**Background**
Machine builders who order from an automation catalogue need to push trays, doors and tools to and fro where nothing may stand out beyond the travel. They need a double-acting rodless pneumatic cylinder. The load often runs on rails of its own, but light jobs have none.

**Goals**
- Bore 40 mm, stroke 600 mm; thrust 754 N at 6 bar and 1,005 N at 8 bar, before friction.
- Up to 2 m/s when lightly loaded.
- Carry 800 N (80 kg) pressing down up to 65 mm from the slide's middle, at 0.3 m/s, and 3 N m of roll.
- Adjustable air cushions that stop 80 kg at 0.3 m/s, and the empty slide at 2 m/s, without outside shock absorbers.
- All hoses at one end, leaving endways or sideways.
- Position switches can be set anywhere along the stroke.
- Other strokes must need no new shaping tools.

**Constraints**
- At most 1,000 mm long, 75 mm wide and 110 mm high in any position; at most 6.5 kg.
- Filtered air at 2 to 8 bar; -10 to 60 °C; workshop dust.
- Hose fittings: G1/4 (ISO 228), each on a flat seat of 20 mm.
- Load: the range's floating coupler with its 10 mm cross pin, or M6 screws.
- Mounting: M5 slot nuts, 8 x 4 x 12 mm, anywhere along the length, or foot brackets with M5 screws on 54 x 29 mm and a pair 24 mm apart, 12.5 mm below.
- Switches: the T-slot type, 5.1 mm wide at the neck and 5.8 mm at the clamp.
- 5,000 a year, at a factory cost of no more than 120 dollars.
- The maker builds pneumatic equipment. It has no machine that finishes long bores, and it assembles by hand.

## Design

**Forces to carry**

1. **Thrust.** The bore gives π × 20² = 1,257 mm², so 754 N at 6 bar and 1,005 N at 8 bar. If friction takes 20%, about 600 N is left at 6 bar.
2. **Weight.** The two bearings' middles lie 75 mm either side of the slide's middle. With 800 N at 65 mm, the nearer one takes 800 × 140/150 = 747 N. The coupler pulls 42.5 mm above the bore axis; full thrust adds 1,005 × 42.5/150 = 285 N, so I design for 1,030 N.

**Getting the force out of the bore**

3. **A slotted barrel.** A magnetic coupling through a closed tube would seal perfectly. But its carriage surrounds the tube, which can then be held only at its ends and not by slot nuts. A stainless tube of 43 mm with a 1.5 mm wall would sag about 1 mm under 800 N over 800 mm. Cables over pulleys need tensioning and leave the load without a guide. A thin web through a slot carries thrust and weight directly.
4. **Length.** From the slide's middle to the end face at a stop there are 97 mm of piston, 2 mm of stop disc, 20 mm of spigot and 31 mm of cap: 150 mm. Twice that plus the stroke is 900 mm.
5. **One aluminium extrusion.** Bore, air duct, screw channels and side slots all come from the die, and another stroke is another saw cut. This serves the cost aim: a duct drilled through 838 mm would be slow. In steel, a barrel of about 4.5 kg would weigh 13 kg. We can't finish long bores, so the profile is ordered with its bore calibrated while the slot is still bridged; we slit it afterwards.
6. **A thick spine.** At 8 bar the halves are pushed apart by 0.8 × 40 = 32 N per millimetre of length. The bore axis therefore sits at 36.5 mm in a 64 mm section, leaving 16.5 mm below the bore. I estimate that the slot spreads 0.4 mm, and up to 0.65 mm at cushion peaks of 13 bar; the band's hold at both is still to be tested.

**Two bands that part and close**

7. **Inside: polyurethane.** A flat steel strip 11 mm wide would leave a gap of 0.8 mm over the round piston seal. An extruded band can complete the bore's curve. Its ribs snap into the 7 mm slot, and pressure pushes its wings onto sloping seats.
8. **Outside: spring steel.** A strip 15 x 0.2 mm keeps dust out, held by two magnetic strips. Over the web it bends to R80: 193,000 × 0.2/160 = 241 MPa, under a fifth of full-hard 301's tensile strength and so below its fatigue strength.
9. **The crossing.** The inner band dips 6.5 mm under the web and the strip rises 5.4 mm over it. The band is home 81 mm from the slide's middle, and the piston seal starts at 88 mm. The open stretch thus never sees pressure.

**Piston and slide in one piece**

10. **No joint in the web.** An M3 screw down into a 4 mm web would leave 0.5 mm each side. Piston, web and slide are therefore cut from one 6061-T6 extrusion, with a tunnel for each band. I estimate a peak of 120 MPa under both loads together, against a yield of 240 MPa.
11. **Plain bearings.** A ball rail would remove play, but needs a machined seat along the barrel and costs too much. Acetal caps 39.6 mm across run in the bore, and acetal pads on the web take roll. The floating coupler accepts the play.
12. **Switches.** Two magnets, 4 x 12 mm, lie along the stroke in the piston's flanks. Switches clamp in a slot on either side of the barrel, and their cables pass the end cap in channels 10 mm high. There are no other cables.

**Stopping without a bang**

13. **Cushions.** For the last 30 mm a 12 mm boss shuts the main exhaust, and air leaves past a needle. 80.6 kg at 0.3 m/s is 3.6 J, or 121 N over 30 mm. At 8 bar the mean cushion pressure must be (1,005 + 121)/1,144 mm² = 0.98 MPa.
14. **End stops.** A polyurethane disc stands 2 mm proud and bears on a metal rim of 195 mm²: 1,005/195 = 5.2 MPa. The boss stops 2.1 mm short of the chamber's floor, which leaves only 0.1 mm if the disc is pressed flush; casting tolerance can use that up, so the chamber must be deeper.

**Hoses at one end**

15. **Ports.** The supply cap has two G1/4 ports on its end and two on its side; the unused pair is plugged. The upper ports feed the near chamber. The lower ports feed the 8 mm duct under the bore and, through a 6.5 mm cross hole, the far chamber.
16. **Flow.** At 2 m/s, air passes that cross hole at 1,257 × 2/33 = 76 m/s. This is the tight spot for speed.
17. **Caps.** Both are die-cast A380, since milling these cored shapes from bar 10,000 times a year would break the cost aim. Cores keep the walls even, and sides and pockets are drafted. Spigots, seats and threads are machined.

**Making**

- Extruded and cut: barrel, piston, band clamps, sealing band, sealing lips. The cover strip is sheared from coil.
- Moulded: piston caps, diverters, slide elements and wipers in acetal; discs and seals in TPU; slide cover in glass-filled nylon.
- Cold-headed: flange screws, cushion bosses. Turned: needles, their retainers, cushion rings. Coiled: wiper springs.
- Bought: O-rings, plugs, balls, set and cover screws, magnets, magnetic strip, tape.

**Assembly and service**

1. Stick tapes and magnetic strips into the barrel.
2. Fit magnets, diverters, slide elements and lips to the piston; then piston caps, seals and bosses (3 N m). Thread the sealing band.
3. Grease, push the unit into the barrel, and run it along to snap the band home.
4. Thread the cover strip; fit wipers, springs and cover.
5. Equip both caps, push them on, and tighten the flange screws to 6 N m.
6. Tighten the set screws to 0.5 N m, the outer one first. Test for leaks and set the needles under load.

Wipers come off after the load, two M3 screws and the cover, without opening the pressure space. Piston seals need one cap off.

**Check against the brief**

- Bore, stroke, thrust: met; 40 mm, 600 mm, 754 and 1,005 N before friction.
- 2 m/s: to be tested; the pressure lost at 76 m/s in the cross hole must first be worked out, and the hole widened if it is too much.
- 800 N at 65 mm: 120 MPa is half the yield, but thrust reverses at each stroke and 6061-T6 endures only about 97 MPa reversed, so the web's fatigue must be worked out. Skirt wear at 1.0 MPa and 0.3 m/s is to be tested.
- 3 N m of roll: 118 N on a pad, 0.33 MPa; wear to be tested. The slide has free play.
- Cushions: to be tested. I estimate 6 J, with peaks near 13 bar; the brief's cases need 3.6 J and about 1.3 J. Top speed with full load needs outside absorbers.
- Hoses at one end, both directions: met.
- Switches anywhere along the stroke: met for the slots; the magnets' field at the switch is to be tested.
- Other strokes: met; barrel, bands and magnetic strips are only cut to another length.
- Size: met; 900 x 64 x 96.5 mm of 1,000 x 75 x 110. Mass: met; 5.9 of 6.5 kg.
- Fittings: met; G1/4 on flat 20 mm seats. Brackets: met; M5 on 54 x 29 mm, and a pair 24 mm apart, 12.5 mm below. Switches: met; slots 5.3 mm at the neck, 6.6 mm inside. Coupler: M6 met; the 10 mm pin hole still needs a clearance tolerance. Slot nuts: met along the barrel, in slots 11.5 x 4.6 mm inside; the 31 mm of cap at each end has no slots, but takes the foot brackets that the brief allows instead.
- 2 to 8 bar, -10 to 60 °C: to be tested, above all the band's leakage at 8 bar and 60 °C.
- Dust: to be tested.
- Cost at 5,000 a year: not costed; it must be, against 120 dollars, before release. The extruded barrel and piston, cast caps and plain bearings serve it.

There is no brake, so an upright load drops when the air is let off. The catalogue must therefore allow upright use only with a separate device that holds the load without air.

Weak spots still open: the cover's mould shuts off at only 0.6°, which will wear it, and needs more slope; the cover's sharp inside corner needs a radius. Some cut edges on caps and piston have no chamfer yet; until they do, they are deburred by hand before assembly, since seals pass them. On fully worn skirts the sealing lips are squeezed by about 0.15 mm and will drag; they need more room.

design.py (build123d, millimetres) builds the pieces and their assembly, and ends with product, the parts list, where each made piece names the folder of its shop programs. Its other words: bodies: what moves as one, the first standing still; joins: how the copies of a body hold; joints: a tree, each at 0 in the pose drawn; holds_by: the pair that keeps a setting, or hand, or load; stops: copies that meet at the end of a range; order: each copy with the way it comes from, and how far; show: about six seconds of the product at work; bends: pressed aside as the other moves; in_place: wound, tied or threaded where it sits; carries: the load of its use; yearly: how many are made in a year; spec: the ratings, loads, sizes and flows of such a product; drives: what moves each axis; tools: tool points with their payload; tolerances: datums, sizes and fits that matter, by piece. Part 1 of 2:

FILE: design.py
"""Rodless pneumatic cylinder, bore 40, stroke 600, with adjustable air cushions and both ports in one cap."""

import functools
import math

from build123d import *


# ---------------------------------------------------------------- main sizes
BORE = 40
STROKE = 600
LENGTH = 900
WIDTH = 64
AXIS_Z = 36.5  # the bore lies above the middle, so that a thick spine keeps the slot from spreading
SLIDE_X = -248
CAP_L = 31
BARREL_L = LENGTH - 2 * CAP_L
BORE_R = BORE / 2
LEAD_IN = 0.5

# ---------------------------------------------------------------- barrel
BARREL_H = 64
MID_Z = BARREL_H / 2
BARREL_CHAMFER = 2
BORE_MOUTH = 41.6  # leads the seals in
SHOULDER_Y, SHOULDER_Z, SHOULDER_R = 17, 62, 1  # the top falls to both sides
SLOT_W = 7
SEAT_W, SEAT_TOP_Z = 16, 58  # sloping seats for the sealing band's wings; they run out into the bore without a step
BEAD, BEAD_Z, BEAD_H = 0.5, 58.6, 2  # grooves that the band's beads snap into
STRIP_W = 15
STRIP_T = 0.2
BED_W, BED_Z = 15.6, BARREL_H - STRIP_T
MAGNET_Y, MAGNET_GROOVE_W, MAGNET_STRIP_W = 6.05, 2.5, 2
MAGNET_STRIP_T, TAPE_T = 1.5, 0.2
MAGNET_GROOVE_Z = BED_Z - MAGNET_STRIP_T - TAPE_T
TOP_GROOVE_Y, TOP_GROOVE_W, TOP_GROOVE_DEPTH = 14.5, 2, 1
T_SLOT_Z = (MID_Z - 12, MID_Z + 12)  # mounting slots of size 5; M5 slot nuts, 8 x 4 x 12, roll in through the mouth
T_SLOT = (5.2, 1.8, 11.5, 6.4)  # mouth, lip, inner width, depth
SENSOR_SLOT = (5.3, 1.5, 6.6, 5.2)  # for T-slot proximity switches, 5.1 wide at the neck and 5.8 at the clamp
SCREW_Y, SCREW_Z = 26, (MID_Z - 25, MID_Z + 25)
SCREW_PLACES = [(side * SCREW_Y, z) for z in SCREW_Z for side in (-1, 1)]
SCREW_D, SCREW_CORE, SCREW_THREAD = 6, 5, 21  # M6, in open screw channels
CHANNEL_SLIT, CHANNEL_MOUTH, CHANNEL_LEAD = 2.2, 4.6, 1.6
DUCT_D, DUCT_Z = 8, 9.5  # carries the far chamber's air for 2 m/s
VOID_Y, VOID_Z, VOID_WALL, VOID_R = (8, 21), (4, 22), 8, 1.5  # hollows beside the spine; at 8 bar the slot spreads 0.4
SCREW_BOSS_R = 6

# ---------------------------------------------------------------- caps: x runs outward from the barrel's end
CAP_H, CAP_CHAMFER, CAP_R = 72, 3, 1
OUTER_DRAFT, CORE_DRAFT = 1, 1.2  # the caps' sides and pockets lean so that they leave the die
CABLE_WAY_Z, CABLE_WAY_W, CABLE_WAY_DEPTH = 33, 10, 5  # the switches' cables pass the end cap in these
PAD_Y, PAD_L, PAD_Z, PAD_R = -31, 28, (10.5, 51.5), (10, 7)  # flat, sunk face; each side port has the 20 mm seat of ISO 1179 on it
HEAD_D, HEAD_H, HEAD_SOCKET, HEAD_SOCKET_DEPTH, SCREW_L = 10, 8.5, 5, 4.5, 40
RECESS_D, RECESS_MOUTH, SCREW_HOLE = 12.4, 8, 6.6
RECESS_X = CAP_L - HEAD_H
FOOT_HOLES = [(side * y, z) for y, z in ((27, 46.5), (27, 17.5), (12, 5)) for side in (-1, 1)]
FOOT_D, FOOT_PITCH, FOOT_CORE_D, FOOT_THREAD, FOOT_DRILL = 5, 0.8, 4.2, 9.5, 11  # M5, for the foot brackets
POCKET_R, POCKET_NECK, POCKET_Z, POCKET_DEPTH = 25, 34, (12.5, 68), 10
BOSS_W, RIB_W = 22, 5
MARK_X, MARK_D, MARK_W, MARK_DEPTH = 24, 8, 0.8, 0.6
CORE_R, CORE_FILLET = 1.3, 0.6
# Cores that keep the walls even, as depth and corners (y, z): from the inner face, and on from the pockets' floor
CORNER_CORE = (18.5, [(-19.8, 49.7), (-16.5, 49.7), (-12.4, 53.5), (-12.4, 63.7), (-19.8, 63.6)])
SCREW_WAY_CORE = (18.5, [(-29.6, 49.7), (-22.2, 49.7), (-22.2, 63.3), (-29.6, 62.3)])
FOOT_CORE = (18.5, [(9, 2.5), (20.8, 2.5), (20.8, 11), (9, 11)])
FLANK_CORE = (18.5, [(20.5, 13), (29.5, 13), (29.5, 24), (25.5, 24)])
END_SIDE_CORE = (18.5, [(21.2, 33.8), (24.6, 35), (25.5, 40.5), (29.6, 41.5), (29.6, 62.3), (20.6, 63.5), (22.2, 59.5), (22.2, 53)])
SUPPLY_SIDE_CORE = (18.5, [(21.2, 34), (29.6, 34), (29.6, 62.3), (20.6, 63.5), (22.2, 59.5), (22.2, 53)])
PORT_FRONT_CORE = (2.7, [(-28.8, 14), (-5, 14), (-8, 16.7), (-15, 21.5), (-21, 29), (-21, 47.5), (-28.8, 47.5)])
BLEED_SIDE_CORE = (2, [(-29.5, 40), (-21, 40), (-21, 47.5), (-29.5, 47.5)])
NEEDLE_BACK_CORE = (7, [(12.3, 45.5), (14.8, 40), (14.8, 35), (19, 35), (18.8, 45), (15.9, 52), (15.9, 67), (12.3, 67)])
PORT_BACK_CORE = (15.5, [(-23.5, 28.8), (-14.8, 28.8), (-14.8, 33.2), (-23.5, 33.2)])
SUPPLY_LOBE_CORE = (18.5, [(11.9, 14), (15.5, 14.5), (21.3, 22), (23.6, 32), (11.9, 27.5)])
END_LOBE_CORE = (18, [(4.6, 14), (15.5, 14), (21.3, 22), (23.6, 32), (13, 28), (4.6, 22)])
BLEED_LOBE_CORE = (18, [(-4.6, 14), (-4.6, 22), (-13, 28), (-15, 38), (-22.8, 38), (-23.6, 30), (-21.3, 22), (-15.5, 14)])
BLEED_BACK_CORE = (8, [(-23, 40.2), (-14.5, 40.2), (-12, 47.6), (-18.8, 47.6)])
LINK_BACK_CORE = (16, [(-7, 3.5), (7, 3.5), (7, 10.3), (-7, 10.3)])  # from the end face
PORT_D, PORT_PITCH, PORT_CORE, PORT_THREAD = 13.157, 1.337, 11.8, 12  # G1/4, ISO 228; all four threads end on a shoulder, so no plug or fitting can reach the boss
PORT_DRILL, PORT_CHAMFER_D = 15, 14.4
LOW_PORT_Z, LOW_PORT_END = 14, 3.2
SIDE_PORT_X, SIDE_PORT_Z = 11.5, (20.5, 41.5)
CROSS_Z = (SIDE_PORT_Z[0] - 2, SIDE_PORT_Z[1])  # the lower passage keeps clear of the chamber
CROSS_D, CROSS_END_Y = 7, (-2, -7)  # join the side ports to the end ports
VENT_D, VENT_X = 4, 10  # on from the upper passage, through the chamber to the needle
SPIGOT_D, SPIGOT_L, SPIGOT_LEAD = 39.7, 20, 1
RING_GROOVE_D, RING_GROOVE_W, RING_X, RING_BORE, RING_CORD = 36.8, 2.7, -7, 36.5, 2
DISC_SEAT_D, DISC_SEAT_L, DISC_GROOVE_D, DISC_GROOVE_W = 26.8, 4, 28, 1.85
CUSHION_SEAT_D, CUSHION_SEAT_L = 26.2, 7  # takes the cushion ring and its floating seal
CHAMBER_D, CHAMBER_X, CHAMBER_DRAFT = 25.4, (-SPIGOT_L + DISC_SEAT_L + CUSHION_SEAT_L, 17.6), 0.8  # the boss runs into it and stops 2.1 short of its floor
CHAMBER_RIB, CHAMBER_RIB_R, CHAMBER_RIBS = 2, 8, 6  # they back the cushion ring
CRESCENT_R, CRESCENT_ANGLES, CRESCENT_W, CRESCENT_DEPTH = 10.45, (-73, -52), 3.4, 9.5  # core out the supply cap between its ports
DUCT_SEAT_D, DUCT_SEAT_DEPTH, DUCT_HOLE_DEPTH, DUCT_RING_BORE, DUCT_RING_CORD = 12.2, 1.2, 10.5, 9, 1.5
WINDOW_W, WINDOW_R, WINDOW_TOP, WINDOW_DEPTH = 21, 20.8, 67, 16  # takes the ends of both bands and their clamp
BAND_BED_W, BAND_BED_ANGLE, BAND_BED_DEPTH = 6, 21, 15.5  # its floor goes on from the spigot, and carries band and clamp
SET_SCREW_D, SET_SCREW_L, SET_SCREW_X = 4, 8, (4.5, 12)
NEEDLE_X, NEEDLE_Y, NEEDLE_MOUTH = 8, 15.5, 7
NEEDLE_D, NEEDLE_PITCH, NEEDLE_CORE = 6, 0.75, 5.3  # M6 x 0.75
NEEDLE_BORE, NEEDLE_PILOT, NEEDLE_SEAT_D, NEEDLE_LEAD = 4.5, 4.3, 3, 30  # the O-ring passes clear of the thread and enters its bore by a cone
RETAINER_Z, NEEDLE_THREAD_Z, NEEDLE_CORE_Z, NEEDLE_BORE_Z, NEEDLE_SEAT_Z = 66.2, 56, 54, 45, 37
BYPASS_D, BYPASS_Z = 2.4, 32.2  # from the chamber to the needle's seat
LINK_X, LINK_D, BLEED_Z = 9, 6.5, 44  # the end cap's ways from duct and needle to the cushion bore
BALL_D, BALL_HOLE, BALL_HOLE_DEPTH = 8, 7.94, 6.5  # pressed balls shut their mouths, in holes reamed to 5/16 inch
BALL_DEPTH = BALL_HOLE_DEPTH - math.sqrt(BALL_D**2 - LINK_D**2) / 2

# ---------------------------------------------------------------- cushions
CUSHION_L = 30
DISC_PROUD, DISC_BORE, DISC_BARB = 2, 16, 0.5
DISC_VENTS, DISC_VENT_W, DISC_VENT_DEPTH = 4, (3.5, 5.5), 1.2  # on its face they let air under a piston at its stop, on its back past the cushion seal
CUSHION_RING_D, CUSHION_RING_BORE, CUSHION_RING_T = CUSHION_SEAT_D + 0.06, 15, 3  # the boss passes clear of it, on worn skirts too
CUSHION_CUP_D = 21  # the ring's rim round it is the flat ledge that the disc bears on: 200 mm2, 5 MPa at 8 bar
CUSHION_SEAL_D, CUSHION_SEAL_X, CUSHION_SEAL_BEVEL = 20, (0.8, CUSHION_SEAT_L - CUSHION_RING_T), 0.8
CUSHION_LIP_X, CUSHION_LIP_D, CUSHION_LIP_T, CUSHION_LIP_ROOT_D = -1.2, 11.4, 0.7, 14.4  # it reaches into the disc's bore
NEEDLE_TIP_D, NEEDLE_CONE_L, NEEDLE_STEM_D, NEEDLE_LAND_D = 2, 4.8, 3.6, NEEDLE_BORE - 0.1
NEEDLE_LAND_Z, NEEDLE_GROOVE_Z, NEEDLE_HEAD_Z, NEEDLE_L = 12, 14, 22.7, 29.2
NEEDLE_GROOVE_D, NEEDLE_GROOVE_W, NEEDLE_CORD = 3, 1.3, 1
NEEDLE_SOCKET, NEEDLE_SOCKET_DEPTH, NEEDLE_TURNS = 2.5, 3, 2  # it opens and shuts by so many turns
NEEDLE_Z = NEEDLE_SEAT_Z - NEEDLE_CONE_L * (NEEDLE_SEAT_D - NEEDLE_TIP_D) / (NEEDLE_STEM_D - NEEDLE_TIP_D) + NEEDLE_TURNS * NEEDLE_PITCH
RETAINER_D, RETAINER_BORE, RETAINER_L = NEEDLE_MOUTH + 0.05, 4, 5

# ---------------------------------------------------------------- bands
BAND_W, BAND_TOP, BAND_END = 15.6, 60.2, 15  # its wings run out to 0.05, flush with the bore
BEAD_GRIP = 0.1  # the ribs stay sprung by so much, and draw the wings against the seat before there is any air
BAND_GROOVE_W, BAND_GROOVE_Z = 4.8, 57.7  # between its two snap ribs
BAND_DIP, BAND_CORNERS, BAND_R = 6.5, (52, 74), 50  # the sealing band's way under the web
STRIP_END = 8.5
STRIP_RISE, STRIP_CORNERS, STRIP_R = 5.4, (52, 73), 80  # the cover strip's way over the web
CLAMP_L, CLAMP_W, CLAMP_PLAY, CLAMP_LEAD = 15, 20, 0.3, 0.8
CLAMP_JAW_W, CLAMP_BITE = 4, 0.3  # between the band's ribs; it has bitten so deep when the clamp's feet stand on the bed
CLAMP_NOTCHES, CLAMP_NOTCH_PITCH, CLAMP_NOTCH_DEPTH = 3, 3.5, 0.6
GUIDE_PLAY = 0.1

# ---------------------------------------------------------------- piston unit: x runs from the slide's middle
PISTON_END = (LENGTH - STROKE) / 2 - CAP_L - SPIGOT_L - DISC_PROUD
PISTON_CAP_L, PISTON_CAP_D, PISTON_CAP_WALL, PISTON_CAP_RIB = 35, 39.6, 2.4, 2.2  # its skirt is the bearing, with room to swell at 60 C
GREASE_X, GREASE_W, GREASE_DEPTH = (8, 17), 1.6, 0.4  # grooves in the skirt that keep a store of grease
SEAL_SEAT_D, SEAL_SEAT_L, FLANGE_D, FLANGE_T, HUB_D, FRONT_T = 30, 7, 35, 2, 20.7, 4
SEAL_X = PISTON_CAP_L - FLANGE_T - SEAL_SEAT_L
COLLAR_D, COLLAR_T, COLLAR_PLAY = 19, 2, 0.15  # keeps the piston cap on without squeezing it, at 60 C too
KEY_D, KEY_L, KEY_R, KEY_HOLE = 3, 4, 14, 3.3  # clocks the piston cap
JOURNAL_D, JOURNAL_LAND, JOURNAL_PLAY, JOURNAL_FILLET, JOURNAL_LEAD = (16, 15), 9, 0.1, 1, 0.3  # root and tip; they carry the piston cap at both its ends
PLASTIC_DRAFT, HUB_DRAFT = 0.6, 0.8
SEAL_L, SEAL_HEEL_D, SEAL_HEEL_L, SEAL_LIP_D, SEAL_INNER_D, SEAL_LIP_T = 6.5, 39.4, 3, 41.2, 29, 1.3
BODY_D, BODY_END = 38.4, PISTON_END - PISTON_CAP_L  # the skirts may wear 0.5 before it touches the bore
HOLLOW_R, HOLLOW_W, HOLLOW_ANGLES = 11.75, 4.5, (-55, 35)
STUD_D, STUD_PITCH, STUD_CORE, STUD_IN, STUD_THREAD = 8, 1.25, 6.8, 16, 18.5  # M8
STUD_RUNOUT, STUD_RELIEF_D, STUD_RELIEF_L, STUD_RING_CORD = 2, 8.4, 2.5, 2
BOSS_D, BOSS_NOSE_D, BOSS_NOSE_L, BOSS_SOCKET, BOSS_SOCKET_DEPTH = 12, 8, 3.2, 5, 5  # its nose picks up the floating seal when the piston runs tilted or worn
BOSS_LEAD = BOSS_NOSE_L * (CUSHION_LIP_D - BOSS_NOSE_D) / (BOSS_D - BOSS_NOSE_D)  # of its nose, before the lip seals
BOSS_L = round(COLLAR_T + DISC_PROUD + DISC_SEAT_L + CUSHION_LIP_X + CUSHION_L + BOSS_LEAD, 1)
WEB_T, WEB_END, WEB_FILLET, WEB_TOP = 4, 44, 5, 64.8
FLOOR_EDGE_Z = 65.5  # the slide's underside rises from the web to the sealing lips, and stays clear of the barrel on worn skirts
BAND_TUNNEL_W, BAND_TUNNEL_ROOF_W, BAND_TUNNEL_EAVES, BAND_TUNNEL_Z = 16.4, 8.8, (49.2, 51.6), (48.2, 54)
STRIP_TUNNEL_W, STRIP_TUNNEL_Z = 16, (69, 72)
RELIEF_R, RELIEF_Z, RELIEF_FILLET = 5, 70, 3  # opens the strip's tunnel downward beyond the web, and blends its floor into the walls
SENSOR_MAGNET_D, SENSOR_MAGNET_L = 4, 12  # rods with their poles along the stroke, so that a switch closes once as they pass
SENSOR_POCKET_Y, SENSOR_POCKET_W = 15, 4.2  # floor and width of the round-bottomed grooves that they lie in
SLIDE_W, SLIDE_END, SLIDE_Z = 20, 83, (66, 88)
RIDGE_W, RIDGE_TOP = 15.2, 94.3  # under the cover
MOUNT_BOSS_D, MOUNT_TOP = 12, 96.5  # four bosses come up through the cover, so that a load bears on metal
CROSS_HOLE_Z, COUPLER_D, CROSS_HOLE_X = 79, 10, 35  # a 10 mm hole for the coupler's pin, and two M6
TOP_HOLE_X, MOUNT_D, MOUNT_CORE, MOUNT_THREAD, MOUNT_DRILL = (-65, -20, 20, 65), 6, 5, 10, 13  # M6
TONGUE_W, TONGUE_END, TONGUE_Z = 8, 91.7, 80  # carries the wiper
JOURNAL_END = TONGUE_END  # both are faced in one cut
NECK_L = PISTON_END - COLLAR_T - JOURNAL_END  # the boss's neck carries its O-ring and bears on the journal's end
NECK_LEAD_L, NECK_LEAD_ANGLE, NECK_EDGE_R, NECK_BLEND_R = 1.1, 20, 0.2, 1  # rounded lead-in for the O-ring, ISO 3601-2
NECK_END_D = BOSS_D - 2 * NECK_LEAD_L * math.tan(math.radians(NECK_LEAD_ANGLE))
STUD_L = NECK_L + STUD_IN
COVER_SCREW_D, COVER_SCREW_L, COVER_SCREW_HEAD, COVER_SCREW_SINK = 3, 6, 5.7, 1.5  # clamps on the tongue, and its head pegs the cover
COVER_L, COVER_W, COVER_Z, COVER_WALL, COVER_R = 188.4, 20.4, (68, 96.3), 2, 1.2
COVER_WINDOW_L, COVER_WINDOW_Z, COVER_HOLE_D, COVER_END_HOLE = 171.5, 88.4, 13, 6
WIPER_L, WIPER_W, WIPER_TOP, WIPER_PLAY, WIPER_FLOAT = 8, 15.4, 88, 0.3, 1
SHOE_L, SHOE_H = 13.5, 3.2
SPRING_D, SPRING_WIRE, SPRING_COILS, SPRING_FREE = 7.4, 0.6, 4, 15.5
SPRING_L = TONGUE_Z - TONGUE_W / 2 - BARREL_H - SHOE_H
LIP_W, LIP_BACK, LIP_T, LIP_PRESS = 2, 0.8, 0.6, 0.3
PAD_T, PAD_H, PAD_END, PEG_Z = 1.3, 4, 60, 62  # slide elements, on the web's flat between its fillets
PEG_D, PEG_L, PEG_HOLE, PEG_X = 2.6, 3.6, 2.5, (-56, -15, 30, 48)
DIVERTER_END, DIVERTER_TAIL = 70, 8  # its tail bears under the web
DIVERTER_NOSE_T, DIVERTER_NOSE_L = 2, 6  # thin where the band's ribs close to pass the slot's throat

# ---------------------------------------------------------------- plug G1/4, parallel, so that it can't split the casting
PLUG_L, PLUG_S, PLUG_SOCKET = PORT_THREAD, 6, 5  # a PTFE ring in its thread seals
PLUG_NOSE_L, PLUG_NOSE_D = 2, 12  # its nose matches the tap's lead, so it comes tight, flush, on the port's shoulder

LOW = (Align.CENTER, Align.CENTER, Align.MIN)
HIGH = (Align.CENTER, Align.CENTER, Align.MAX)


def slope(degrees):
    return math.tan(math.radians(degrees))


def both_sides(half):
    """A whole outline from its right half, which is listed from the bottom up."""
    return [*half, *[(-y, z) for y, z in reversed(half) if y]]


def area(y, z, radius=0):
    """A rectangle from y[0] to y[1] and z[0] to z[1]."""
    with BuildSketch() as sketch:
        with Locations((sum(y) / 2, sum(z) / 2)):
            RectangleRounded(y[1] - y[0], z[1] - z[0], radius) if radius else Rectangle(y[1] - y[0], z[1] - z[0])
    return sketch.sketch


def facing(origin, way):
    """A work plane on a face whose outward normal is way."""
    return Plane(origin=origin, z_dir=way)


def drilled(d, depth, point=140):
    """What a drill takes from a face at z = 0; depth is that of the full diameter."""
    tip = [(0, -depth - d / 2 / slope(point / 2))]
    with BuildPart() as hole:
        with BuildSketch(Plane.XZ):
            Polygon((0, 1), *tip, (d / 2, -depth), (d / 2, 1), align=None)
        revolve(axis=Axis.Z)
    return hole.part


def sunk(d):
    """A 90 degree countersink, d across at z = 0."""
    with BuildPart() as cone:
        with Locations((0, 0, -d / 2)):
            Cone(0, d / 2 + 0.5, d / 2 + 0.5, align=LOW)
    return cone.part


def socket(across, depth):
    """A hexagon socket in a face at z = 0, broached in a drilled hole that is deeper for the chips."""
    with BuildPart() as hollow:
        with BuildSketch():
            RegularPolygon(across / 2, 6, major_radius=False)
        extrude(amount=-depth)
        add(drilled(across - 0.1, depth + 1))
    return hollow.part


# ================================================================ barrel and bands
def seat_z(y):
    """The height of the band's seat at y."""
    edge = AXIS_Z + math.sqrt(BORE_R**2 - (SEAT_W / 2) ** 2)
    return SEAT_TOP_Z + (edge - SEAT_TOP_Z) * (2 * y - SLOT_W) / (SEAT_W - SLOT_W)


def seat_outline(width, top, grip=0):
    """The right half of the seat that the barrel and the sealing band share, from the bore up to top."""
    y = SLOT_W / 2
    return [(width / 2, AXIS_Z), (width / 2, seat_z(width / 2)), (y, SEAT_TOP_Z), (y, BEAD_Z - grip), (y + BEAD, BEAD_Z + BEAD - grip), *top]


def barrel_section():
    side, y = WIDTH / 2, SLOT_W / 2
    with BuildSketch() as hollow:
        add(area(VOID_Y, VOID_Z))
        with Locations((0, AXIS_Z)):
            Circle(BORE_R + VOID_WALL, mode=Mode.SUBTRACT)
        with Locations((SCREW_Y, SCREW_Z[0])):
            Circle(SCREW_BOSS_R, mode=Mode.SUBTRACT)
        offset(amount=-VOID_R)
        offset(amount=VOID_R)
    with BuildSketch() as grooves:
        add(hollow.sketch)
        for z, (mouth, lip, inner, depth) in [*[(z, T_SLOT) for z in T_SLOT_Z], (MID_Z, SENSOR_SLOT)]:
            add(area((side - depth, side - lip), (z - inner / 2, z + inner / 2), 0.6))
            add(area((side - lip - 1, side + 1), (z - mouth / 2, z + mouth / 2)))
        for z in SCREW_Z:
            with Locations((SCREW_Y, z)):
                Circle(SCREW_CORE / 2)
            flank = [(SCREW_Y, CHANNEL_SLIT / 2), (side - CHANNEL_LEAD, CHANNEL_SLIT / 2), (side, CHANNEL_MOUTH / 2)]
            Polygon(*[(a, z - b) for a, b in flank], *[(a, z + b) for a, b in reversed(flank)], align=None)
        add(area((TOP_GROOVE_Y - TOP_GROOVE_W / 2, TOP_GROOVE_Y + TOP_GROOVE_W / 2), (BARREL_H - TOP_GROOVE_DEPTH, BARREL_H + 1), 0.6))
        add(area((MAGNET_Y - MAGNET_GROOVE_W / 2, MAGNET_Y + MAGNET_GROOVE_W / 2), (MAGNET_GROOVE_Z, BARREL_H)))
    with BuildSketch() as section:
        Polygon(*both_sides([(side, 0), (side, SHOULDER_Z), (SHOULDER_Y, BARREL_H)]), align=None)
        chamfer(section.vertices().group_by(Axis.Y)[0], BARREL_CHAMFER)
        fillet(section.vertices().group_by(Axis.Y)[2], SHOULDER_R)
        with Locations((0, AXIS_Z)):
            Circle(BORE_R, mode=Mode.SUBTRACT)
        with Locations((0, DUCT_Z)):
            Circle(DUCT_D / 2, mode=Mode.SUBTRACT)
        slot = [(y + BEAD, BEAD_Z + BEAD_H - BEAD), (y, BEAD_Z + BEAD_H), (y, BED_Z), (BED_W / 2, BED_Z), (BED_W / 2, BARREL_H + 1)]
        Polygon(*both_sides(seat_outline(SEAT_W + 2, slot)), align=None, mode=Mode.SUBTRACT)
        add(grooves.sketch, mode=Mode.SUBTRACT)
        mirror(grooves.sketch, about=Plane.YZ, mode=Mode.SUBTRACT)
    return section.sketch


def make_barrel():
    with BuildPart() as barrel:
        extrude(Plane.YZ * barrel_section(), amount=BARREL_L / 2, both=True)
        with Locations(*[facing((end * BARREL_L / 2, y, z), (end, 0, 0)) for end in (-1, 1) for y, z in SCREW_PLACES]):
            Cylinder(SCREW_D / 2, SCREW_THREAD, align=HIGH, mode=Mode.SUBTRACT)
        with Locations(*[facing((end * BARREL_L / 2, 0, AXIS_Z), (end, 0, 0)) for end in (-1, 1)]):
            add(sunk(BORE_MOUTH), mode=Mode.SUBTRACT)
    return barrel.part


def band_way(z, step, corners, radius, ends):
    """The line in x and z along which a band runs: at z in the barrel, at z + step where it passes the web."""
    inner, outer = corners
    with BuildLine() as way:
        FilletPolyline((ends[0], z), (-outer, z), (-inner, z + step), (inner, z + step), (outer, z), (ends[1], z), radius=radius)
    return way.wire()


def band_room(z, step, corners, radius, below):
    """All that lies above or below a band's way, seen from the side."""
    reach = PISTON_END + 10
    with BuildSketch() as room:
        with BuildLine():
            add(band_way(z, step, corners, radius, (-reach, reach)))
            far = z - 40 if below else z + 40
            Polyline((-reach, z), (-reach, far), (reach, far), (reach, z))
        make_face()
    return room.sketch


def band_ends(beyond):
    return -BARREL_L / 2 - beyond - SLIDE_X, BARREL_L / 2 + beyond - SLIDE_X


def band_section():
    """Hollow underneath and feathered at its edges, so that it completes the bore; two ribs snap into the slot, and air presses its wings on their seats."""
    with BuildSketch() as section:
        top = [(SLOT_W / 2 + BEAD, BAND_TOP - BEAD), (SLOT_W / 2, BAND_TOP)]
        Polygon(*both_sides(seat_outline(BAND_W, top, BEAD_GRIP)), align=None)
        with Locations((0, AXIS_Z)):
            Circle(BORE_R, mode=Mode.SUBTRACT)
        add(area((-BAND_GROOVE_W / 2, BAND_GROOVE_W / 2), (BAND_GROOVE_Z, BARREL_H), 0.4), mode=Mode.SUBTRACT)
    return section.sketch


def make_sealing_band():
    ends = band_ends(BAND_END)
    way = Plane.XZ * band_way(AXIS_Z + BORE_R, -BAND_DIP, BAND_CORNERS, BAND_R, ends)
    with BuildPart() as band:
        sweep(Plane.YZ.offset(ends[0]) * band_section(), path=way)
    return band.part


def make_cover_strip():
    ends = band_ends(STRIP_END)
    way = Plane.XZ * band_way(BED_Z + STRIP_T / 2, STRIP_RISE, STRIP_CORNERS, STRIP_R, ends)
    with BuildPart() as strip:
        sweep(Plane.YZ.offset(ends[0]) * area((-STRIP_W / 2, STRIP_W / 2), (BED_Z, BARREL_H)), path=way)
    return strip.part


def make_magnetic_strip():
    with BuildPart() as strip:
        Box(BARREL_L - 1, MAGNET_STRIP_W, MAGNET_STRIP_T, align=LOW)
    return strip.part


def make_tape():
    with BuildPart() as tape:
        Box(BARREL_L - 1, MAGNET_STRIP_W, TAPE_T, align=LOW)
    return tape.part


def band_bed():
    with BuildSketch() as bed:
        SlotArc(CenterArc((0, AXIS_Z), BORE_R + BAND_BED_W / 2, 90 - BAND_BED_ANGLE, 2 * BAND_BED_ANGLE, mode=Mode.PRIVATE), BAND_BED_W)
    return bed.sketch


def clamp_section():
    """A bridge over the sealing band: its feet stand on the cap's bed, its jaw reaches down between the band's ribs, its top backs the cover strip."""
    wing, rib, jaw = BAND_W / 2 + CLAMP_PLAY, SLOT_W / 2 + BEAD + CLAMP_PLAY, CLAMP_JAW_W / 2
    arch = [(wing, AXIS_Z), (wing, seat_z(wing) + 2 * CLAMP_PLAY), (rib, seat_z(rib) + 2 * CLAMP_PLAY), (rib, BAND_TOP + CLAMP_PLAY), (jaw, BAND_TOP + CLAMP_PLAY), (jaw, BAND_GROOVE_Z - CLAMP_BITE)]
    with BuildSketch() as section:
        add(band_bed())
        add(area((-CLAMP_W / 2, CLAMP_W / 2), (BAND_GROOVE_Z - CLAMP_BITE, BED_Z)))
        add(area((-CLAMP_W / 2, CLAMP_W / 2), (AXIS_Z, BED_Z)), mode=Mode.INTERSECT)
        Polygon(*both_sides(arch), align=None, mode=Mode.SUBTRACT)
        fillet([v for v in section.vertices() if v.Y > BAND_GROOVE_Z - 2 * CLAMP_BITE and (abs(v.X) <= rib + 0.01 or v.Y > BAND_TOP)], 0.4)
    return section.sketch


def clamp_notches():
    return [(k - (CLAMP_NOTCHES - 1) / 2) * CLAMP_NOTCH_PITCH for k in range(CLAMP_NOTCHES)]


def make_band_clamp():
    """Either way round, chamfers lead the band under its toothed jaw and the strip over its top."""
    jaw, ends = BAND_GROOVE_Z - CLAMP_BITE, (-CLAMP_L / 2, CLAMP_L / 2)
    with BuildPart() as clamp:
        extrude(Plane.YZ * clamp_section(), amount=CLAMP_L / 2, both=True)
        with BuildSketch(Plane.XZ):
            with Locations(*[(x, jaw) for x in clamp_notches()]):
                RegularPolygon(CLAMP_NOTCH_DEPTH, 4)
            with Locations(*[(x, jaw) for x in ends]):
                RegularPolygon(CLAMP_LEAD, 4)
        extrude(amount=BAND_GROOVE_W / 2, both=True, mode=Mode.SUBTRACT)
        with BuildSketch(Plane.XZ):
            with Locations(*[(x, BED_Z) for x in ends]):
                RegularPolygon(CLAMP_LEAD, 4)
        extrude(amount=CLAMP_W, both=True, mode=Mode.SUBTRACT)
    return clamp.part


# ================================================================ caps
def cap_outline(cable_ways):
    side = WIDTH / 2
    with BuildSketch() as outline:
        add(area((-side, side), (0, CAP_H)))
        chamfer(outline.vertices().group_by(Axis.Y)[0], CAP_CHAMFER)
        fillet(outline.vertices().group_by(Axis.Y)[-1], CAP_R)
        if cable_ways:
            with Locations((-side, CABLE_WAY_Z), (side, CABLE_WAY_Z)):
                RectangleRounded(2 * CABLE_WAY_DEPTH, CABLE_WAY_W, 3, mode=Mode.SUBTRACT)
    return outline.sketch


def cap_pockets(port_boss):
    """The two pockets of the end face, on either side of a rib that the supply cap widens to a boss for its ports."""
    with BuildSketch() as pockets:
        with Locations((0, MID_Z)):
            Circle(POCKET_R)
        add(area((-POCKET_NECK / 2, POCKET_NECK / 2), (MID_Z, POCKET_Z[1])))
        add(area((-WIDTH, WIDTH), (0, POCKET_Z[0])), mode=Mode.SUBTRACT)
        if port_boss:
            with Locations((0, AXIS_Z / 2)):
                SlotCenterToCenter(AXIS_Z, BOSS_W, rotation=90, mode=Mode.SUBTRACT)
        add(area((-RIB_W / 2, RIB_W / 2), (0, CAP_H)), mode=Mode.SUBTRACT)
        fillet([v for v in pockets.vertices() if v.Y > AXIS_Z + 1 or v.Y < POCKET_Z[0] + 1], CORE_R)
    return pockets.sketch


def cap_recesses():
    """Room for the screw heads: open to the side above, and to the whole corner below."""
    with BuildSketch() as recesses:
        with Locations(*[(SCREW_Y, z) for z in SCREW_Z]):
            Circle(RECESS_D / 2)
        add(area((SCREW_Y, WIDTH), (SCREW_Z[1] - RECESS_MOUTH / 2, SCREW_Z[1] + RECESS_MOUTH / 2)))
        add(area((SCREW_Y - RECESS_MOUTH / 2, WIDTH), (-5, SCREW_Z[0] + RECESS_MOUTH / 2)))
        mirror(about=Plane.YZ)
    return recesses.sketch


def cap_pad():
    with BuildSketch() as pad:
        add(area((-2, PAD_L), PAD_Z))
        for k, radius in enumerate(PAD_R):
            fillet([v for v in pad.vertices() if abs(v.X - PAD_L) + abs(v.Y - PAD_Z[k]) < 0.01], radius)
    return pad.sketch


def cap_window():
    with BuildSketch() as window:
        add(area((-WINDOW_W / 2, WINDOW_W / 2), (AXIS_Z, WINDOW_TOP)))
        with Locations((0, AXIS_Z)):
            Circle(WINDOW_R, mode=Mode.SUBTRACT)
        fillet([v for v in window.vertices() if abs(v.X) > 1], CORE_R)
    return window.sketch


def core(face, depth, way, draft=CORE_DRAFT):
    """The drafted, round-edged room that a core of the die leaves, from a face and along x."""
    with BuildPart() as room:
        extrude(face, amount=depth, dir=(way, 0, 0), taper=draft)
        fillet(room.edges().group_by(Axis.X)[-1 if way > 0 else 0], CORE_FILLET)
    return room.part


def listed_core(plane, way, depth, corners):
    with BuildSketch() as outline:
        Polygon(*corners, align=None)
        fillet(outline.vertices(), CORE_R)
    return core(plane * outline.sketch, depth, way)


def mirrored(depth, corners):
    return depth, [(-y, z) for y, z in reversed(corners)]


@functools.cache
def cap_shell(supply):
    """The faces of a cap that stay as cast; the die parts at x = 0."""
    outer, floor = Plane.YZ.offset(CAP_L), Plane.YZ.offset(CAP_L - POCKET_DEPTH)
    own_cores = [SUPPLY_SIDE_CORE, PORT_FRONT_CORE] if supply else [END_SIDE_CORE, BLEED_SIDE_CORE, mirrored(*FLANK_CORE)]
    inner_cores = [CORNER_CORE, SCREW_WAY_CORE, FLANK_CORE, FOOT_CORE, mirrored(*FOOT_CORE), *own_cores]
    outer_cores = [NEEDLE_BACK_CORE, *([PORT_BACK_CORE, SUPPLY_LOBE_CORE] if supply else [END_LOBE_CORE, BLEED_LOBE_CORE, BLEED_BACK_CORE])]
    rooms = [core(outer * face, POCKET_DEPTH, -1) for face in cap_pockets(port_boss=supply).faces()]
    rooms += [listed_core(floor, -1, *listed) for listed in outer_cores] + [listed_core(Plane.YZ, 1, *listed) for listed in inner_cores]
    rooms += [core(Plane.YZ * cap_window(), WINDOW_DEPTH, 1), *([] if supply else [listed_core(outer, -1, *LINK_BACK_CORE)])]
    with BuildPart() as shell:
        extrude(Plane.YZ * cap_outline(cable_ways=not supply), amount=CAP_L, taper=OUTER_DRAFT)
        add(rooms, mode=Mode.SUBTRACT)
        extrude(outer * cap_recesses(), amount=HEAD_H, dir=(-1, 0, 0), taper=CORE_DRAFT, mode=Mode.SUBTRACT)
        if supply:
            extrude(Plane.XZ.offset(-PAD_Y) * cap_pad(), amount=2, dir=(0, -1, 0), mode=Mode.SUBTRACT)
    return shell.part


def spigot_outline():
    """(x, radius) round the spigot: lead-in and O-ring groove outside, seats of disc and cushion seal inside."""
    r, face = SPIGOT_D / 2, -SPIGOT_L
    disc, seal = face + DISC_SEAT_L, face + DISC_SEAT_L + CUSHION_SEAT_L
    outside = [(face, r - SPIGOT_LEAD * slope(30)), (face + SPIGOT_LEAD, r), (RING_X - RING_GROOVE_W / 2, r), (RING_X - RING_GROOVE_W / 2, RING_GROOVE_D / 2),
               (RING_X + RING_GROOVE_W / 2, RING_GROOVE_D / 2), (RING_X + RING_GROOVE_W / 2, r), (0, r)]
    inside = [(seal, CUSHION_SEAT_D / 2), (disc + 0.4, CUSHION_SEAT_D / 2), (disc, DISC_SEAT_D / 2), (disc, DISC_GROOVE_D / 2), (disc - DISC_GROOVE_W, DISC_GROOVE_D / 2),
              (disc - DISC_GROOVE_W, DISC_SEAT_D / 2), (face + 0.6, DISC_SEAT_D / 2), (face, DISC_SEAT_D / 2 + 0.6)]
    return [*outside, (0, 0), (seal, 0), *inside]


def chamber_section():
    with BuildSketch() as section:
        Circle(CHAMBER_D / 2)
        with PolarLocations(CHAMBER_RIB_R + CHAMBER_D / 4, CHAMBER_RIBS, start_angle=90):
            SlotOverall(CHAMBER_D / 2, CHAMBER_RIB, mode=Mode.SUBTRACT)
        fillet([v for v in section.vertices() if math.hypot(v.X, v.Y) > CHAMBER_D / 2 - 0.1 and abs(v.Y) > 0.1], 1)
    return section.sketch


def cushion_chamber(supply):
    start, end = CHAMBER_X
    first, last = CRESCENT_ANGLES
    with BuildSketch() as crescents:
        for angle in (first, 180 - last):
            SlotArc(CenterArc((0, 0), CRESCENT_R, angle, last - first, mode=Mode.PRIVATE), CRESCENT_W)
    mouth, floor = [Pos(0, 0, AXIS_Z) * Plane.YZ.offset(x).location for x in (start, end - CORE_FILLET)]
    rooms = [core(mouth * chamber_section(), end - start, 1, CHAMBER_DRAFT)]
    rooms += [core(floor * face, CRESCENT_DEPTH + CORE_FILLET, 1) for face in crescents.faces() if supply]
    with BuildPart() as chamber:
        add(rooms)
    return chamber.part


def cap_body(supply):
    """What both caps have: spigot, cushion bore, screw holes, foot threads, duct mouth, needle bore, bypass and the bands' bed."""
    shell, chamber = cap_shell(supply), cushion_chamber(supply)
    with BuildPart() as cap:
        add(shell)
        with BuildSketch(Plane.XY.offset(AXIS_Z)):
            Polygon(*spigot_outline(), align=None)
        revolve(axis=Axis((0, 0, AXIS_Z), (1, 0, 0)))
        add(chamber, mode=Mode.SUBTRACT)
        with Locations(*[facing((0, y, z), (1, 0, 0)) for y, z in SCREW_PLACES]):
            Cylinder(SCREW_HOLE / 2, CAP_L, align=LOW, mode=Mode.SUBTRACT)
        with Locations(*[facing((CAP_L, y, z), (1, 0, 0)) for y, z in FOOT_HOLES]):
            Cylinder(FOOT_D / 2, FOOT_THREAD, align=HIGH, mode=Mode.SUBTRACT)
            Cylinder(FOOT_CORE_D / 2, FOOT_DRILL, align=HIGH, mode=Mode.SUBTRACT)
        with Locations(facing((0, 0, DUCT_Z), (-1, 0, 0))):
            Cylinder(DUCT_SEAT_D / 2, DUCT_SEAT_DEPTH, align=HIGH, mode=Mode.SUBTRACT)
            add(drilled(DUCT_D, DUCT_HOLE_DEPTH), mode=Mode.SUBTRACT)
        with Locations((NEEDLE_X, NEEDLE_Y, CAP_H)):
            for d, z in ((NEEDLE_MOUTH, RETAINER_Z), (NEEDLE_D, NEEDLE_THREAD_Z), (NEEDLE_CORE, NEEDLE_CORE_Z), (NEEDLE_BORE, NEEDLE_BORE_Z), (NEEDLE_PILOT, NEEDLE_SEAT_Z)):
                Cylinder(d / 2, CAP_H - z, align=HIGH, mode=Mode.SUBTRACT)
            add(drilled(NEEDLE_SEAT_D, CAP_H - BYPASS_Z + BYPASS_D / 2), mode=Mode.SUBTRACT)
            add(sunk(NEEDLE_MOUTH + 2 * LEAD_IN), mode=Mode.SUBTRACT)
        with Locations((NEEDLE_X, NEEDLE_Y, NEEDLE_CORE_Z)):
            Cone(NEEDLE_PILOT / 2, NEEDLE_CORE / 2, (NEEDLE_CORE - NEEDLE_PILOT) / 2 / slope(NEEDLE_LEAD), align=HIGH, mode=Mode.SUBTRACT)
        with Locations(facing((-SPIGOT_L, NEEDLE_Y, BYPASS_Z), (-1, 0, 0))):
            add(drilled(BYPASS_D, SPIGOT_L + NEEDLE_X), mode=Mode.SUBTRACT)
        extrude(Plane.YZ * band_bed(), amount=BAND_BED_DEPTH, dir=(1, 0, 0), mode=Mode.SUBTRACT)
        with Locations(*[(x, 0, CAP_H) for x in SET_SCREW_X]):
            Cylinder(SET_SCREW_D / 2, CAP_H - BARREL_H, align=HIGH, mode=Mode.SUBTRACT)
    return cap.part


def make_supply_cap():
    """Four G1/4 ports: the upper pair leads to this cap's chamber and its needle, the lower pair to the duct."""
    end_ports = [facing((CAP_L, 0, z), (1, 0, 0)) for z in (LOW_PORT_Z, AXIS_Z)]
    side_ports = [facing((SIDE_PORT_X, PAD_Y, z), (0, -1, 0)) for z in SIDE_PORT_Z]
    body = cap_body(supply=True)
    with BuildPart() as cap:
        add(body)
        with Locations(*end_ports, *side_ports):
            Cylinder(PORT_D / 2, PORT_THREAD, align=HIGH, mode=Mode.SUBTRACT)
            add(sunk(PORT_CHAMFER_D), mode=Mode.SUBTRACT)
        with Locations(end_ports[0]):
            Cylinder(PORT_CORE / 2, CAP_L - LOW_PORT_END, align=HIGH, mode=Mode.SUBTRACT)
        with Locations(end_ports[1]):
            Cylinder(PORT_CORE / 2, CAP_L - CHAMBER_X[1], align=HIGH, mode=Mode.SUBTRACT)
        with Locations(*side_ports):
            Cylinder(PORT_CORE / 2, PORT_DRILL, align=HIGH, mode=Mode.SUBTRACT)
        for z, reach in zip(CROSS_Z, CROSS_END_Y):
            with Locations(facing((SIDE_PORT_X, PAD_Y, z), (0, -1, 0))):
                add(drilled(CROSS_D, reach - PAD_Y), mode=Mode.SUBTRACT)
        with Locations(facing((VENT_X, PAD_Y, CROSS_Z[1]), (0, -1, 0))):
            add(drilled(VENT_D, NEEDLE_Y - PAD_Y), mode=Mode.SUBTRACT)
    return cap.part


def ball_mouths():
    """The end cap's two cross holes, from below and from the back, with their depths."""
    return [(facing((LINK_X, 0, 0), (0, 0, -1)), AXIS_Z), (facing((NEEDLE_X, -WIDTH / 2, BLEED_Z), (0, -1, 0)), WIDTH / 2 + NEEDLE_Y)]


def top_mark():
    """The room of the ring on the end cap's top."""
    r, top = MARK_D / 2, CAP_H - MARK_X * slope(OUTER_DRAFT)
    with BuildPart() as ring:
        with BuildSketch(Plane.XZ):
            Polygon((r - MARK_W, top - MARK_DEPTH), (r - 0.2, top - MARK_DEPTH), (r + 0.2, top + MARK_DEPTH), (r - MARK_W - 2 * MARK_DEPTH, top + MARK_DEPTH), align=None)
        revolve(axis=Axis.Z)
    return Pos(MARK_X, 0, 0) * ring.part


def make_end_cap():
    """Without ports: the duct's air comes up through a cross hole into the cushion bore."""
    body, mark = cap_body(supply=False), top_mark()
    with BuildPart() as cap:
        add(body)
        add(mark, mode=Mode.SUBTRACT)
        for mouth, depth in ball_mouths():
            with Locations(mouth):
                add(drilled(LINK_D, depth), mode=Mode.SUBTRACT)
                Cylinder(BALL_HOLE / 2, BALL_HOLE_DEPTH, align=HIGH, mode=Mode.SUBTRACT)
                add(sunk(BALL_HOLE + 2 * LEAD_IN), mode=Mode.SUBTRACT)
    return cap.part


def make_flange_screw():
    r, head = SCREW_D / 2, HEAD_D / 2
    with BuildPart() as screw:
        with BuildSketch(Plane.XZ):
            Polygon((0, -SCREW_L), (r - 0.6, -SCREW_L), (r, -SCREW_L + 0.6), (r, -0.2), (r + 0.2, 0), (head, 0), (head, HEAD_H - 0.5), (head - 0.5, HEAD_H), (0, HEAD_H), align=None)
        revolve(axis=Axis.Z)
        with BuildSketch(Plane.XY.offset(HEAD_H)):
            RegularPolygon(HEAD_SOCKET / 2, 6, major_radius=False)
        extrude(amount=-HEAD_SOCKET_DEPTH, mode=Mode.SUBTRACT)
    return screw.part


def make_cushion_needle():
    land, head, stem = NEEDLE_LAND_D / 2, NEEDLE_D / 2, NEEDLE_STEM_D / 2
    with BuildPart() as needle:
        with BuildSketch(Plane.XZ):
            Polygon((0, 0), (NEEDLE_TIP_D / 2, 0), (stem, NEEDLE_CONE_L), (stem, NEEDLE_LAND_Z - 1), (land, NEEDLE_LAND_Z), (land, NEEDLE_HEAD_Z),
                    (head, NEEDLE_HEAD_Z + head - land), (head, NEEDLE_L - 0.5), (head - 0.5, NEEDLE_L), (0, NEEDLE_L), align=None)
            add(area((NEEDLE_GROOVE_D / 2, head), (NEEDLE_GROOVE_Z, NEEDLE_GROOVE_Z + NEEDLE_GROOVE_W)), mode=Mode.SUBTRACT)
        revolve(axis=Axis.Z)
        with Locations((0, 0, NEEDLE_L)):
            add(socket(NEEDLE_SOCKET, NEEDLE_SOCKET_DEPTH), mode=Mode.SUBTRACT)
    return needle.part


def make_needle_retainer():
    """Keeps the needle from being screwed right out."""
    with BuildPart() as ring:
        Cylinder(RETAINER_D / 2, RETAINER_L, align=LOW)
        chamfer(ring.edges().group_by(Axis.Z)[0], LEAD_IN)
        Cylinder(RETAINER_BORE / 2, RETAINER_L, align=LOW, mode=Mode.SUBTRACT)
    return ring.part


def make_cushioning_disc():
    """The end stop; its back, at x = 0, bears on the cushion ring's rim. Its barb snaps into the spigot, and it shuts the cushion seal in."""
    r, bore, face = DISC_SEAT_D / 2, DISC_BORE / 2, -DISC_SEAT_L - DISC_PROUD
    barb = -DISC_GROOVE_W + 0.05
    with BuildPart() as disc:
        with BuildSketch():
            Polygon((barb + 0.5, bore), (0, bore + 0.1), (0, r - 0.2), (barb + 0.5, r + DISC_BARB), (barb, r + DISC_BARB), (barb, r), (face + 0.6, r - 0.1), (face, r - 0.4),
                    (face, bore + 0.8), (face + 0.6, bore + 0.2), align=None)
        revolve(axis=Axis.X)
        for x, way, angle, width, reach in zip((face, 0), (1, -1), (0, 180 / DISC_VENTS), DISC_VENT_W, (r + 1, CUSHION_CUP_D / 2)):
            with BuildSketch(Plane.YZ.offset(x)):
                with PolarLocations(reach, DISC_VENTS, start_angle=angle):
                    Rectangle(reach - bore + 2, width, align=(Align.MAX, Align.CENTER))
            extrude(amount=DISC_VENT_DEPTH, dir=(way, 0, 0), taper=3, mode=Mode.SUBTRACT)
    return disc.part


def make_cushion_seal():
    """A check valve that floats in the ring's cup, behind the disc. Trapped air presses it on the cup's floor and its lip on the boss;
    supply air lifts it off the floor, and passes round its rim and through the disc's vents."""
    r, lip, (front, back) = CUSHION_SEAL_D / 2, CUSHION_LIP_D / 2, CUSHION_SEAL_X
    with BuildPart() as seal:
        with BuildSketch():
            Polygon((front, r - CUSHION_SEAL_BEVEL), (front + CUSHION_SEAL_BEVEL, r), (back, r), (back, lip + 1.2), (CUSHION_LIP_X, lip),
                    (CUSHION_LIP_X, lip + CUSHION_LIP_T), (front, CUSHION_LIP_ROOT_D / 2), align=None)
        revolve(axis=Axis.X)
    return seal.part

def make_cushion_ring():
    """A cup, pressed home into the spigot with its chamfer first: its floor is the cushion seal's valve seat, its rim carries the cushioning disc."""
    with BuildPart() as ring:
        Cylinder(CUSHION_RING_D / 2, CUSHION_SEAT_L, align=LOW)
        chamfer(ring.edges().group_by(Axis.Z)[0], 0.3)
        Cylinder(CUSHION_RING_BORE / 2, CUSHION_RING_T, align=LOW, mode=Mode.SUBTRACT)
        with Locations((0, 0, CUSHION_RING_T)):
            Cylinder(CUSHION_CUP_D / 2, CUSHION_SEAT_L, align=LOW, mode=Mode.SUBTRACT)
    return ring.part


# ================================================================ piston unit
def piston_section():
    """Piston, web and slide are one extrusion, with a tunnel for each band."""
    (floor, roof), wide, narrow = BAND_TUNNEL_Z, BAND_TUNNEL_W / 2, BAND_TUNNEL_ROOF_W / 2
    with BuildSketch() as tunnel:
        Polygon(*both_sides([(wide, floor), (wide, BAND_TUNNEL_EAVES[0]), (narrow, BAND_TUNNEL_EAVES[1]), (narrow, roof)]), align=None)
        fillet(tunnel.vertices(), 0.5)
    with BuildSketch() as section:
        with Locations((0, AXIS_Z)):
            Circle(BODY_D / 2)
        add(area((-WEB_T / 2, WEB_T / 2), (AXIS_Z, SLIDE_Z[0])))
        Polygon(*both_sides([(WEB_T / 2, WEB_TOP), (STRIP_TUNNEL_W / 2, FLOOR_EDGE_Z), (STRIP_TUNNEL_W / 2, SLIDE_Z[0])]), align=None)
        add(area((-SLIDE_W / 2, SLIDE_W / 2), SLIDE_Z))
        add(area((-RIDGE_W / 2, RIDGE_W / 2), (SLIDE_Z[1], MOUNT_TOP)))
        fillet([v for v in section.vertices() if abs(abs(v.X) - WEB_T / 2) < 0.01 and v.Y < PEG_Z], WEB_FILLET)
        fillet([v for v in section.vertices() if abs(abs(v.X) - WEB_T / 2) < 0.01 and v.Y > PEG_Z or v.Y > RIDGE_TOP], 0.6)
        add(tunnel.sketch, mode=Mode.SUBTRACT)
        add(area((-STRIP_TUNNEL_W / 2, STRIP_TUNNEL_W / 2), STRIP_TUNNEL_Z, 0.8), mode=Mode.SUBTRACT)
        first, last = HOLLOW_ANGLES
        for start in (first, 180 - last):
            SlotArc(CenterArc((0, AXIS_Z), HOLLOW_R, start, last - first, mode=Mode.PRIVATE), HOLLOW_W, mode=Mode.SUBTRACT)
        with Locations((0, AXIS_Z)):
            Circle(STUD_CORE / 2, mode=Mode.SUBTRACT)
    return section.sketch


def journal():
    """Stands on the piston's end, at x = 0."""
    (root, tip), length = [d / 2 for d in JOURNAL_D], JOURNAL_END - BODY_END
    with BuildPart() as pin:
        with BuildSketch() as outline:
            Polygon((-1, 0), (length, 0), (length, tip - JOURNAL_LEAD), (length - JOURNAL_LEAD, tip), (JOURNAL_LAND, tip), (JOURNAL_LAND, root), (0, root), (0, BORE_R), (-1, BORE_R), align=None)
            fillet([v for v in outline.vertices() if abs(v.X) + abs(v.Y - root) < 0.01], JOURNAL_FILLET)
        revolve(axis=Axis.X)
    return pin.part


def piston_end_cut():
    """What is milled from the +x end of the extrusion: the piston keeps a journal, web and roof make way for the bands, the slide keeps a tongue."""
    far, wide, pin = TONGUE_END + 5, (-BODY_D, BODY_D), journal()
    with BuildPart() as relief:
        with BuildSketch(Plane.YZ.offset(WEB_END)):
            add(area((-STRIP_TUNNEL_W / 2, STRIP_TUNNEL_W / 2), (BAND_TUNNEL_Z[1], RELIEF_Z + RELIEF_R), RELIEF_R))
        extrude(amount=far - WEB_END)
        fillet(relief.edges().group_by(Axis.X)[0], RELIEF_FILLET)
    with BuildPart() as cut:
        with BuildSketch(Plane.XZ):
            add(area((BODY_END, far), (0, SLIDE_Z[0])))
        extrude(amount=BODY_D, both=True)
        with Locations((BODY_END, 0, AXIS_Z)):
            add(pin, mode=Mode.SUBTRACT)
        with BuildSketch(Plane.XZ):
            add(area((WEB_END, far), (BAND_TUNNEL_Z[0], SLIDE_Z[0]), RELIEF_FILLET))
        extrude(amount=BODY_D, both=True)
        add(relief.part)
        with BuildSketch(Plane.YZ.offset(SLIDE_END)):
            add(area(wide, (BAND_TUNNEL_Z[1], MOUNT_TOP + 1)))
            with Locations((0, TONGUE_Z)):
                Rectangle(TONGUE_W, TONGUE_W, mode=Mode.SUBTRACT)
        extrude(amount=far - SLIDE_END)
        with Locations(facing((JOURNAL_END, 0, AXIS_Z), (1, 0, 0))):
            Cylinder(STUD_D / 2, STUD_THREAD, align=HIGH)
            Cylinder(STUD_RELIEF_D / 2, STUD_RELIEF_L, align=HIGH)
            add(sunk(STUD_D + 2 * LEAD_IN))
        with Locations(facing((BODY_END, 0, AXIS_Z - KEY_R), (1, 0, 0))):
            add(drilled(KEY_HOLE, KEY_L + 1))
        with Locations(facing((TONGUE_END, 0, TONGUE_Z), (1, 0, 0))):
            Cylinder(COVER_SCREW_HEAD / 2, COVER_SCREW_SINK, align=HIGH)
            Cylinder(COVER_SCREW_D / 2, COVER_SCREW_SINK + COVER_SCREW_L + 1, align=HIGH)
            add(drilled(COVER_SCREW_D - 0.5, COVER_SCREW_SINK + COVER_SCREW_L + 2.5))
    return cut.part


def web_holes():
    return sorted(side * x for x in PEG_X if abs(x) < WEB_END for side in (-1, 1))


def magnet_pocket():
    """The room of a sensing magnet in the piston's -y flank."""
    with BuildPart() as pocket:
        with BuildSketch(Plane.XZ.offset(SENSOR_POCKET_Y)):
            with Locations((0, AXIS_Z)):
                SlotCenterToCenter(SENSOR_MAGNET_L, SENSOR_POCKET_W)
        extrude(amount=BORE_R - SENSOR_POCKET_Y)
        fillet(pocket.edges().group_by(Axis.Y)[-1], SENSOR_MAGNET_D / 2)
    return pocket.part


def make_piston():
    end_cut, pocket = piston_end_cut(), magnet_pocket()
    with BuildPart() as piston:
        extrude(Plane.YZ * piston_section(), amount=TONGUE_END, both=True)
        with Locations(Rot(0, 0, 0), Rot(0, 0, 180)):
            add(end_cut, mode=Mode.SUBTRACT)
            add(pocket, mode=Mode.SUBTRACT)
        with BuildSketch(Plane.XZ):
            with Locations((0, CROSS_HOLE_Z)):
                Circle(COUPLER_D / 2)
            with Locations((-CROSS_HOLE_X, CROSS_HOLE_Z), (CROSS_HOLE_X, CROSS_HOLE_Z)):
                Circle(MOUNT_D / 2)
            with Locations(*[(x, PEG_Z) for x in web_holes()]):
                Circle(PEG_HOLE / 2)
        extrude(amount=SLIDE_W, both=True, mode=Mode.SUBTRACT)
        for side in (-1, 1):
            for x, d in ((0, COUPLER_D), (-CROSS_HOLE_X, MOUNT_D), (CROSS_HOLE_X, MOUNT_D)):
                with Locations(facing((x, side * SLIDE_W / 2, CROSS_HOLE_Z), (0, side, 0))):
                    add(sunk(d + 2 * LEAD_IN), mode=Mode.SUBTRACT)
        with BuildSketch(Plane.XY.offset(RIDGE_TOP)):
            Rectangle(2 * TONGUE_END, SLIDE_W)
            with Locations(*[(x, 0) for x in TOP_HOLE_X]):
                Circle(MOUNT_BOSS_D / 2, mode=Mode.SUBTRACT)
        extrude(amount=MOUNT_TOP - RIDGE_TOP, mode=Mode.SUBTRACT)
        with Locations(*[(x, 0, MOUNT_TOP) for x in TOP_HOLE_X]):
            Cylinder(MOUNT_D / 2, MOUNT_THREAD, align=HIGH, mode=Mode.SUBTRACT)
            add(drilled(MOUNT_CORE, MOUNT_DRILL), mode=Mode.SUBTRACT)
            add(sunk(MOUNT_D + 2 * LEAD_IN), mode=Mode.SUBTRACT)
    return piston.part


def make_piston_cap():
    """Bearing, seal groove and band ramp in one moulding; x = 0 lies on the piston's end. The top rib lifts the band back into its seat."""
    wall, r, seat, hub = PISTON_CAP_WALL, PISTON_CAP_D / 2, SEAL_SEAT_D / 2, HUB_D / 2
    flange, front, collar = PISTON_CAP_L - FLANGE_T, PISTON_CAP_L - FRONT_T, PISTON_CAP_L - COLLAR_T - COLLAR_PLAY
    (root, tip), mouth = [(d + JOURNAL_PLAY) / 2 for d in JOURNAL_D], JOURNAL_FILLET
    lean = slope(HUB_DRAFT)
    bore = [(0, root + mouth), (mouth, root + (JOURNAL_LAND - mouth) * lean), (JOURNAL_LAND, root), (SEAL_X - JOURNAL_LAND, tip + JOURNAL_LAND * lean), (SEAL_X, tip),
            (collar - 0.8, tip + (collar - 0.8 - SEAL_X) * lean), (collar, tip + 0.5)]
    grease = [(x + dx * GREASE_W / 2, r - dr * GREASE_DEPTH) for x in reversed(GREASE_X) for dx, dr in ((1, 0), (0.5, 1), (-0.5, 1), (-1, 0))]
    with BuildPart() as room:
        with BuildSketch():
            Polygon((0, hub - 0.35), (front, hub), (front, seat - wall - 0.1), (SEAL_X - wall, seat - wall),
                    (SEAL_X - wall, r - wall - 0.3), (0, r - wall), align=None)
        revolve(axis=Axis.X)
        with BuildSketch(Plane.YZ):
            add(area((-BAND_TUNNEL_W / 2, BAND_TUNNEL_W / 2), (seat - wall, r + 1)))
        extrude(amount=SEAL_X - wall, taper=PLASTIC_DRAFT)
    with BuildPart() as ribs:
        with BuildSketch(Plane.YZ.offset(PISTON_CAP_L)):
            Rectangle(PISTON_CAP_RIB, 2 * BORE)
            Rectangle(2 * BORE, PISTON_CAP_RIB)
            with Locations((0, -KEY_R)):
                Circle(KEY_D / 2 + 0.45)
        extrude(amount=PISTON_CAP_L, dir=(-1, 0, 0), taper=PLASTIC_DRAFT)
    over_band = Pos(-BODY_END, 0, 0) * (Plane.XZ * band_room(BORE_R - 2 * GUIDE_PLAY, -BAND_DIP, BAND_CORNERS, BAND_R, below=False))
    with BuildPart() as cap:
        with BuildSketch():
            Polygon(*bore, (collar, COLLAR_D / 2 + 0.2), (PISTON_CAP_L, COLLAR_D / 2 + 0.3), (PISTON_CAP_L, FLANGE_D / 2 - 0.8), (flange + 0.6, FLANGE_D / 2),
                    (flange + 0.1, FLANGE_D / 2), (flange, seat), (SEAL_X + 0.2, seat), (SEAL_X, r), *grease, (0.4, r), (0, r - 0.4), align=None)
        revolve(axis=Axis.X)
        add(room.part - ribs.part, mode=Mode.SUBTRACT)
        extrude(over_band, amount=PISTON_CAP_RIB, both=True, mode=Mode.SUBTRACT)
        with Locations(facing((0, 0, -KEY_R), (-1, 0, 0))):
            Cone(KEY_D / 2, KEY_D / 2 - 0.1, KEY_L, align=LOW)
    return cap.part


def make_piston_seal():
    """A U-ring, open toward its chamber; x = 0 is its heel."""
    seat, heel, outer, inner = SEAL_SEAT_D / 2, SEAL_HEEL_D / 2, SEAL_LIP_D / 2, SEAL_INNER_D / 2
    middle = (seat + heel) / 2
    with BuildPart() as seal:
        with BuildSketch():
            Polygon((0, seat), (SEAL_HEEL_L, seat - 0.05), (SEAL_L, inner), (SEAL_L, inner + SEAL_LIP_T), (SEAL_HEEL_L, middle - 0.5), (SEAL_HEEL_L, middle + 0.5),
                    (SEAL_L, outer - SEAL_LIP_T), (SEAL_L, outer), (SEAL_HEEL_L, heel + 0.1), (0, heel), align=None)
        revolve(axis=Axis.X)
    return seal.part
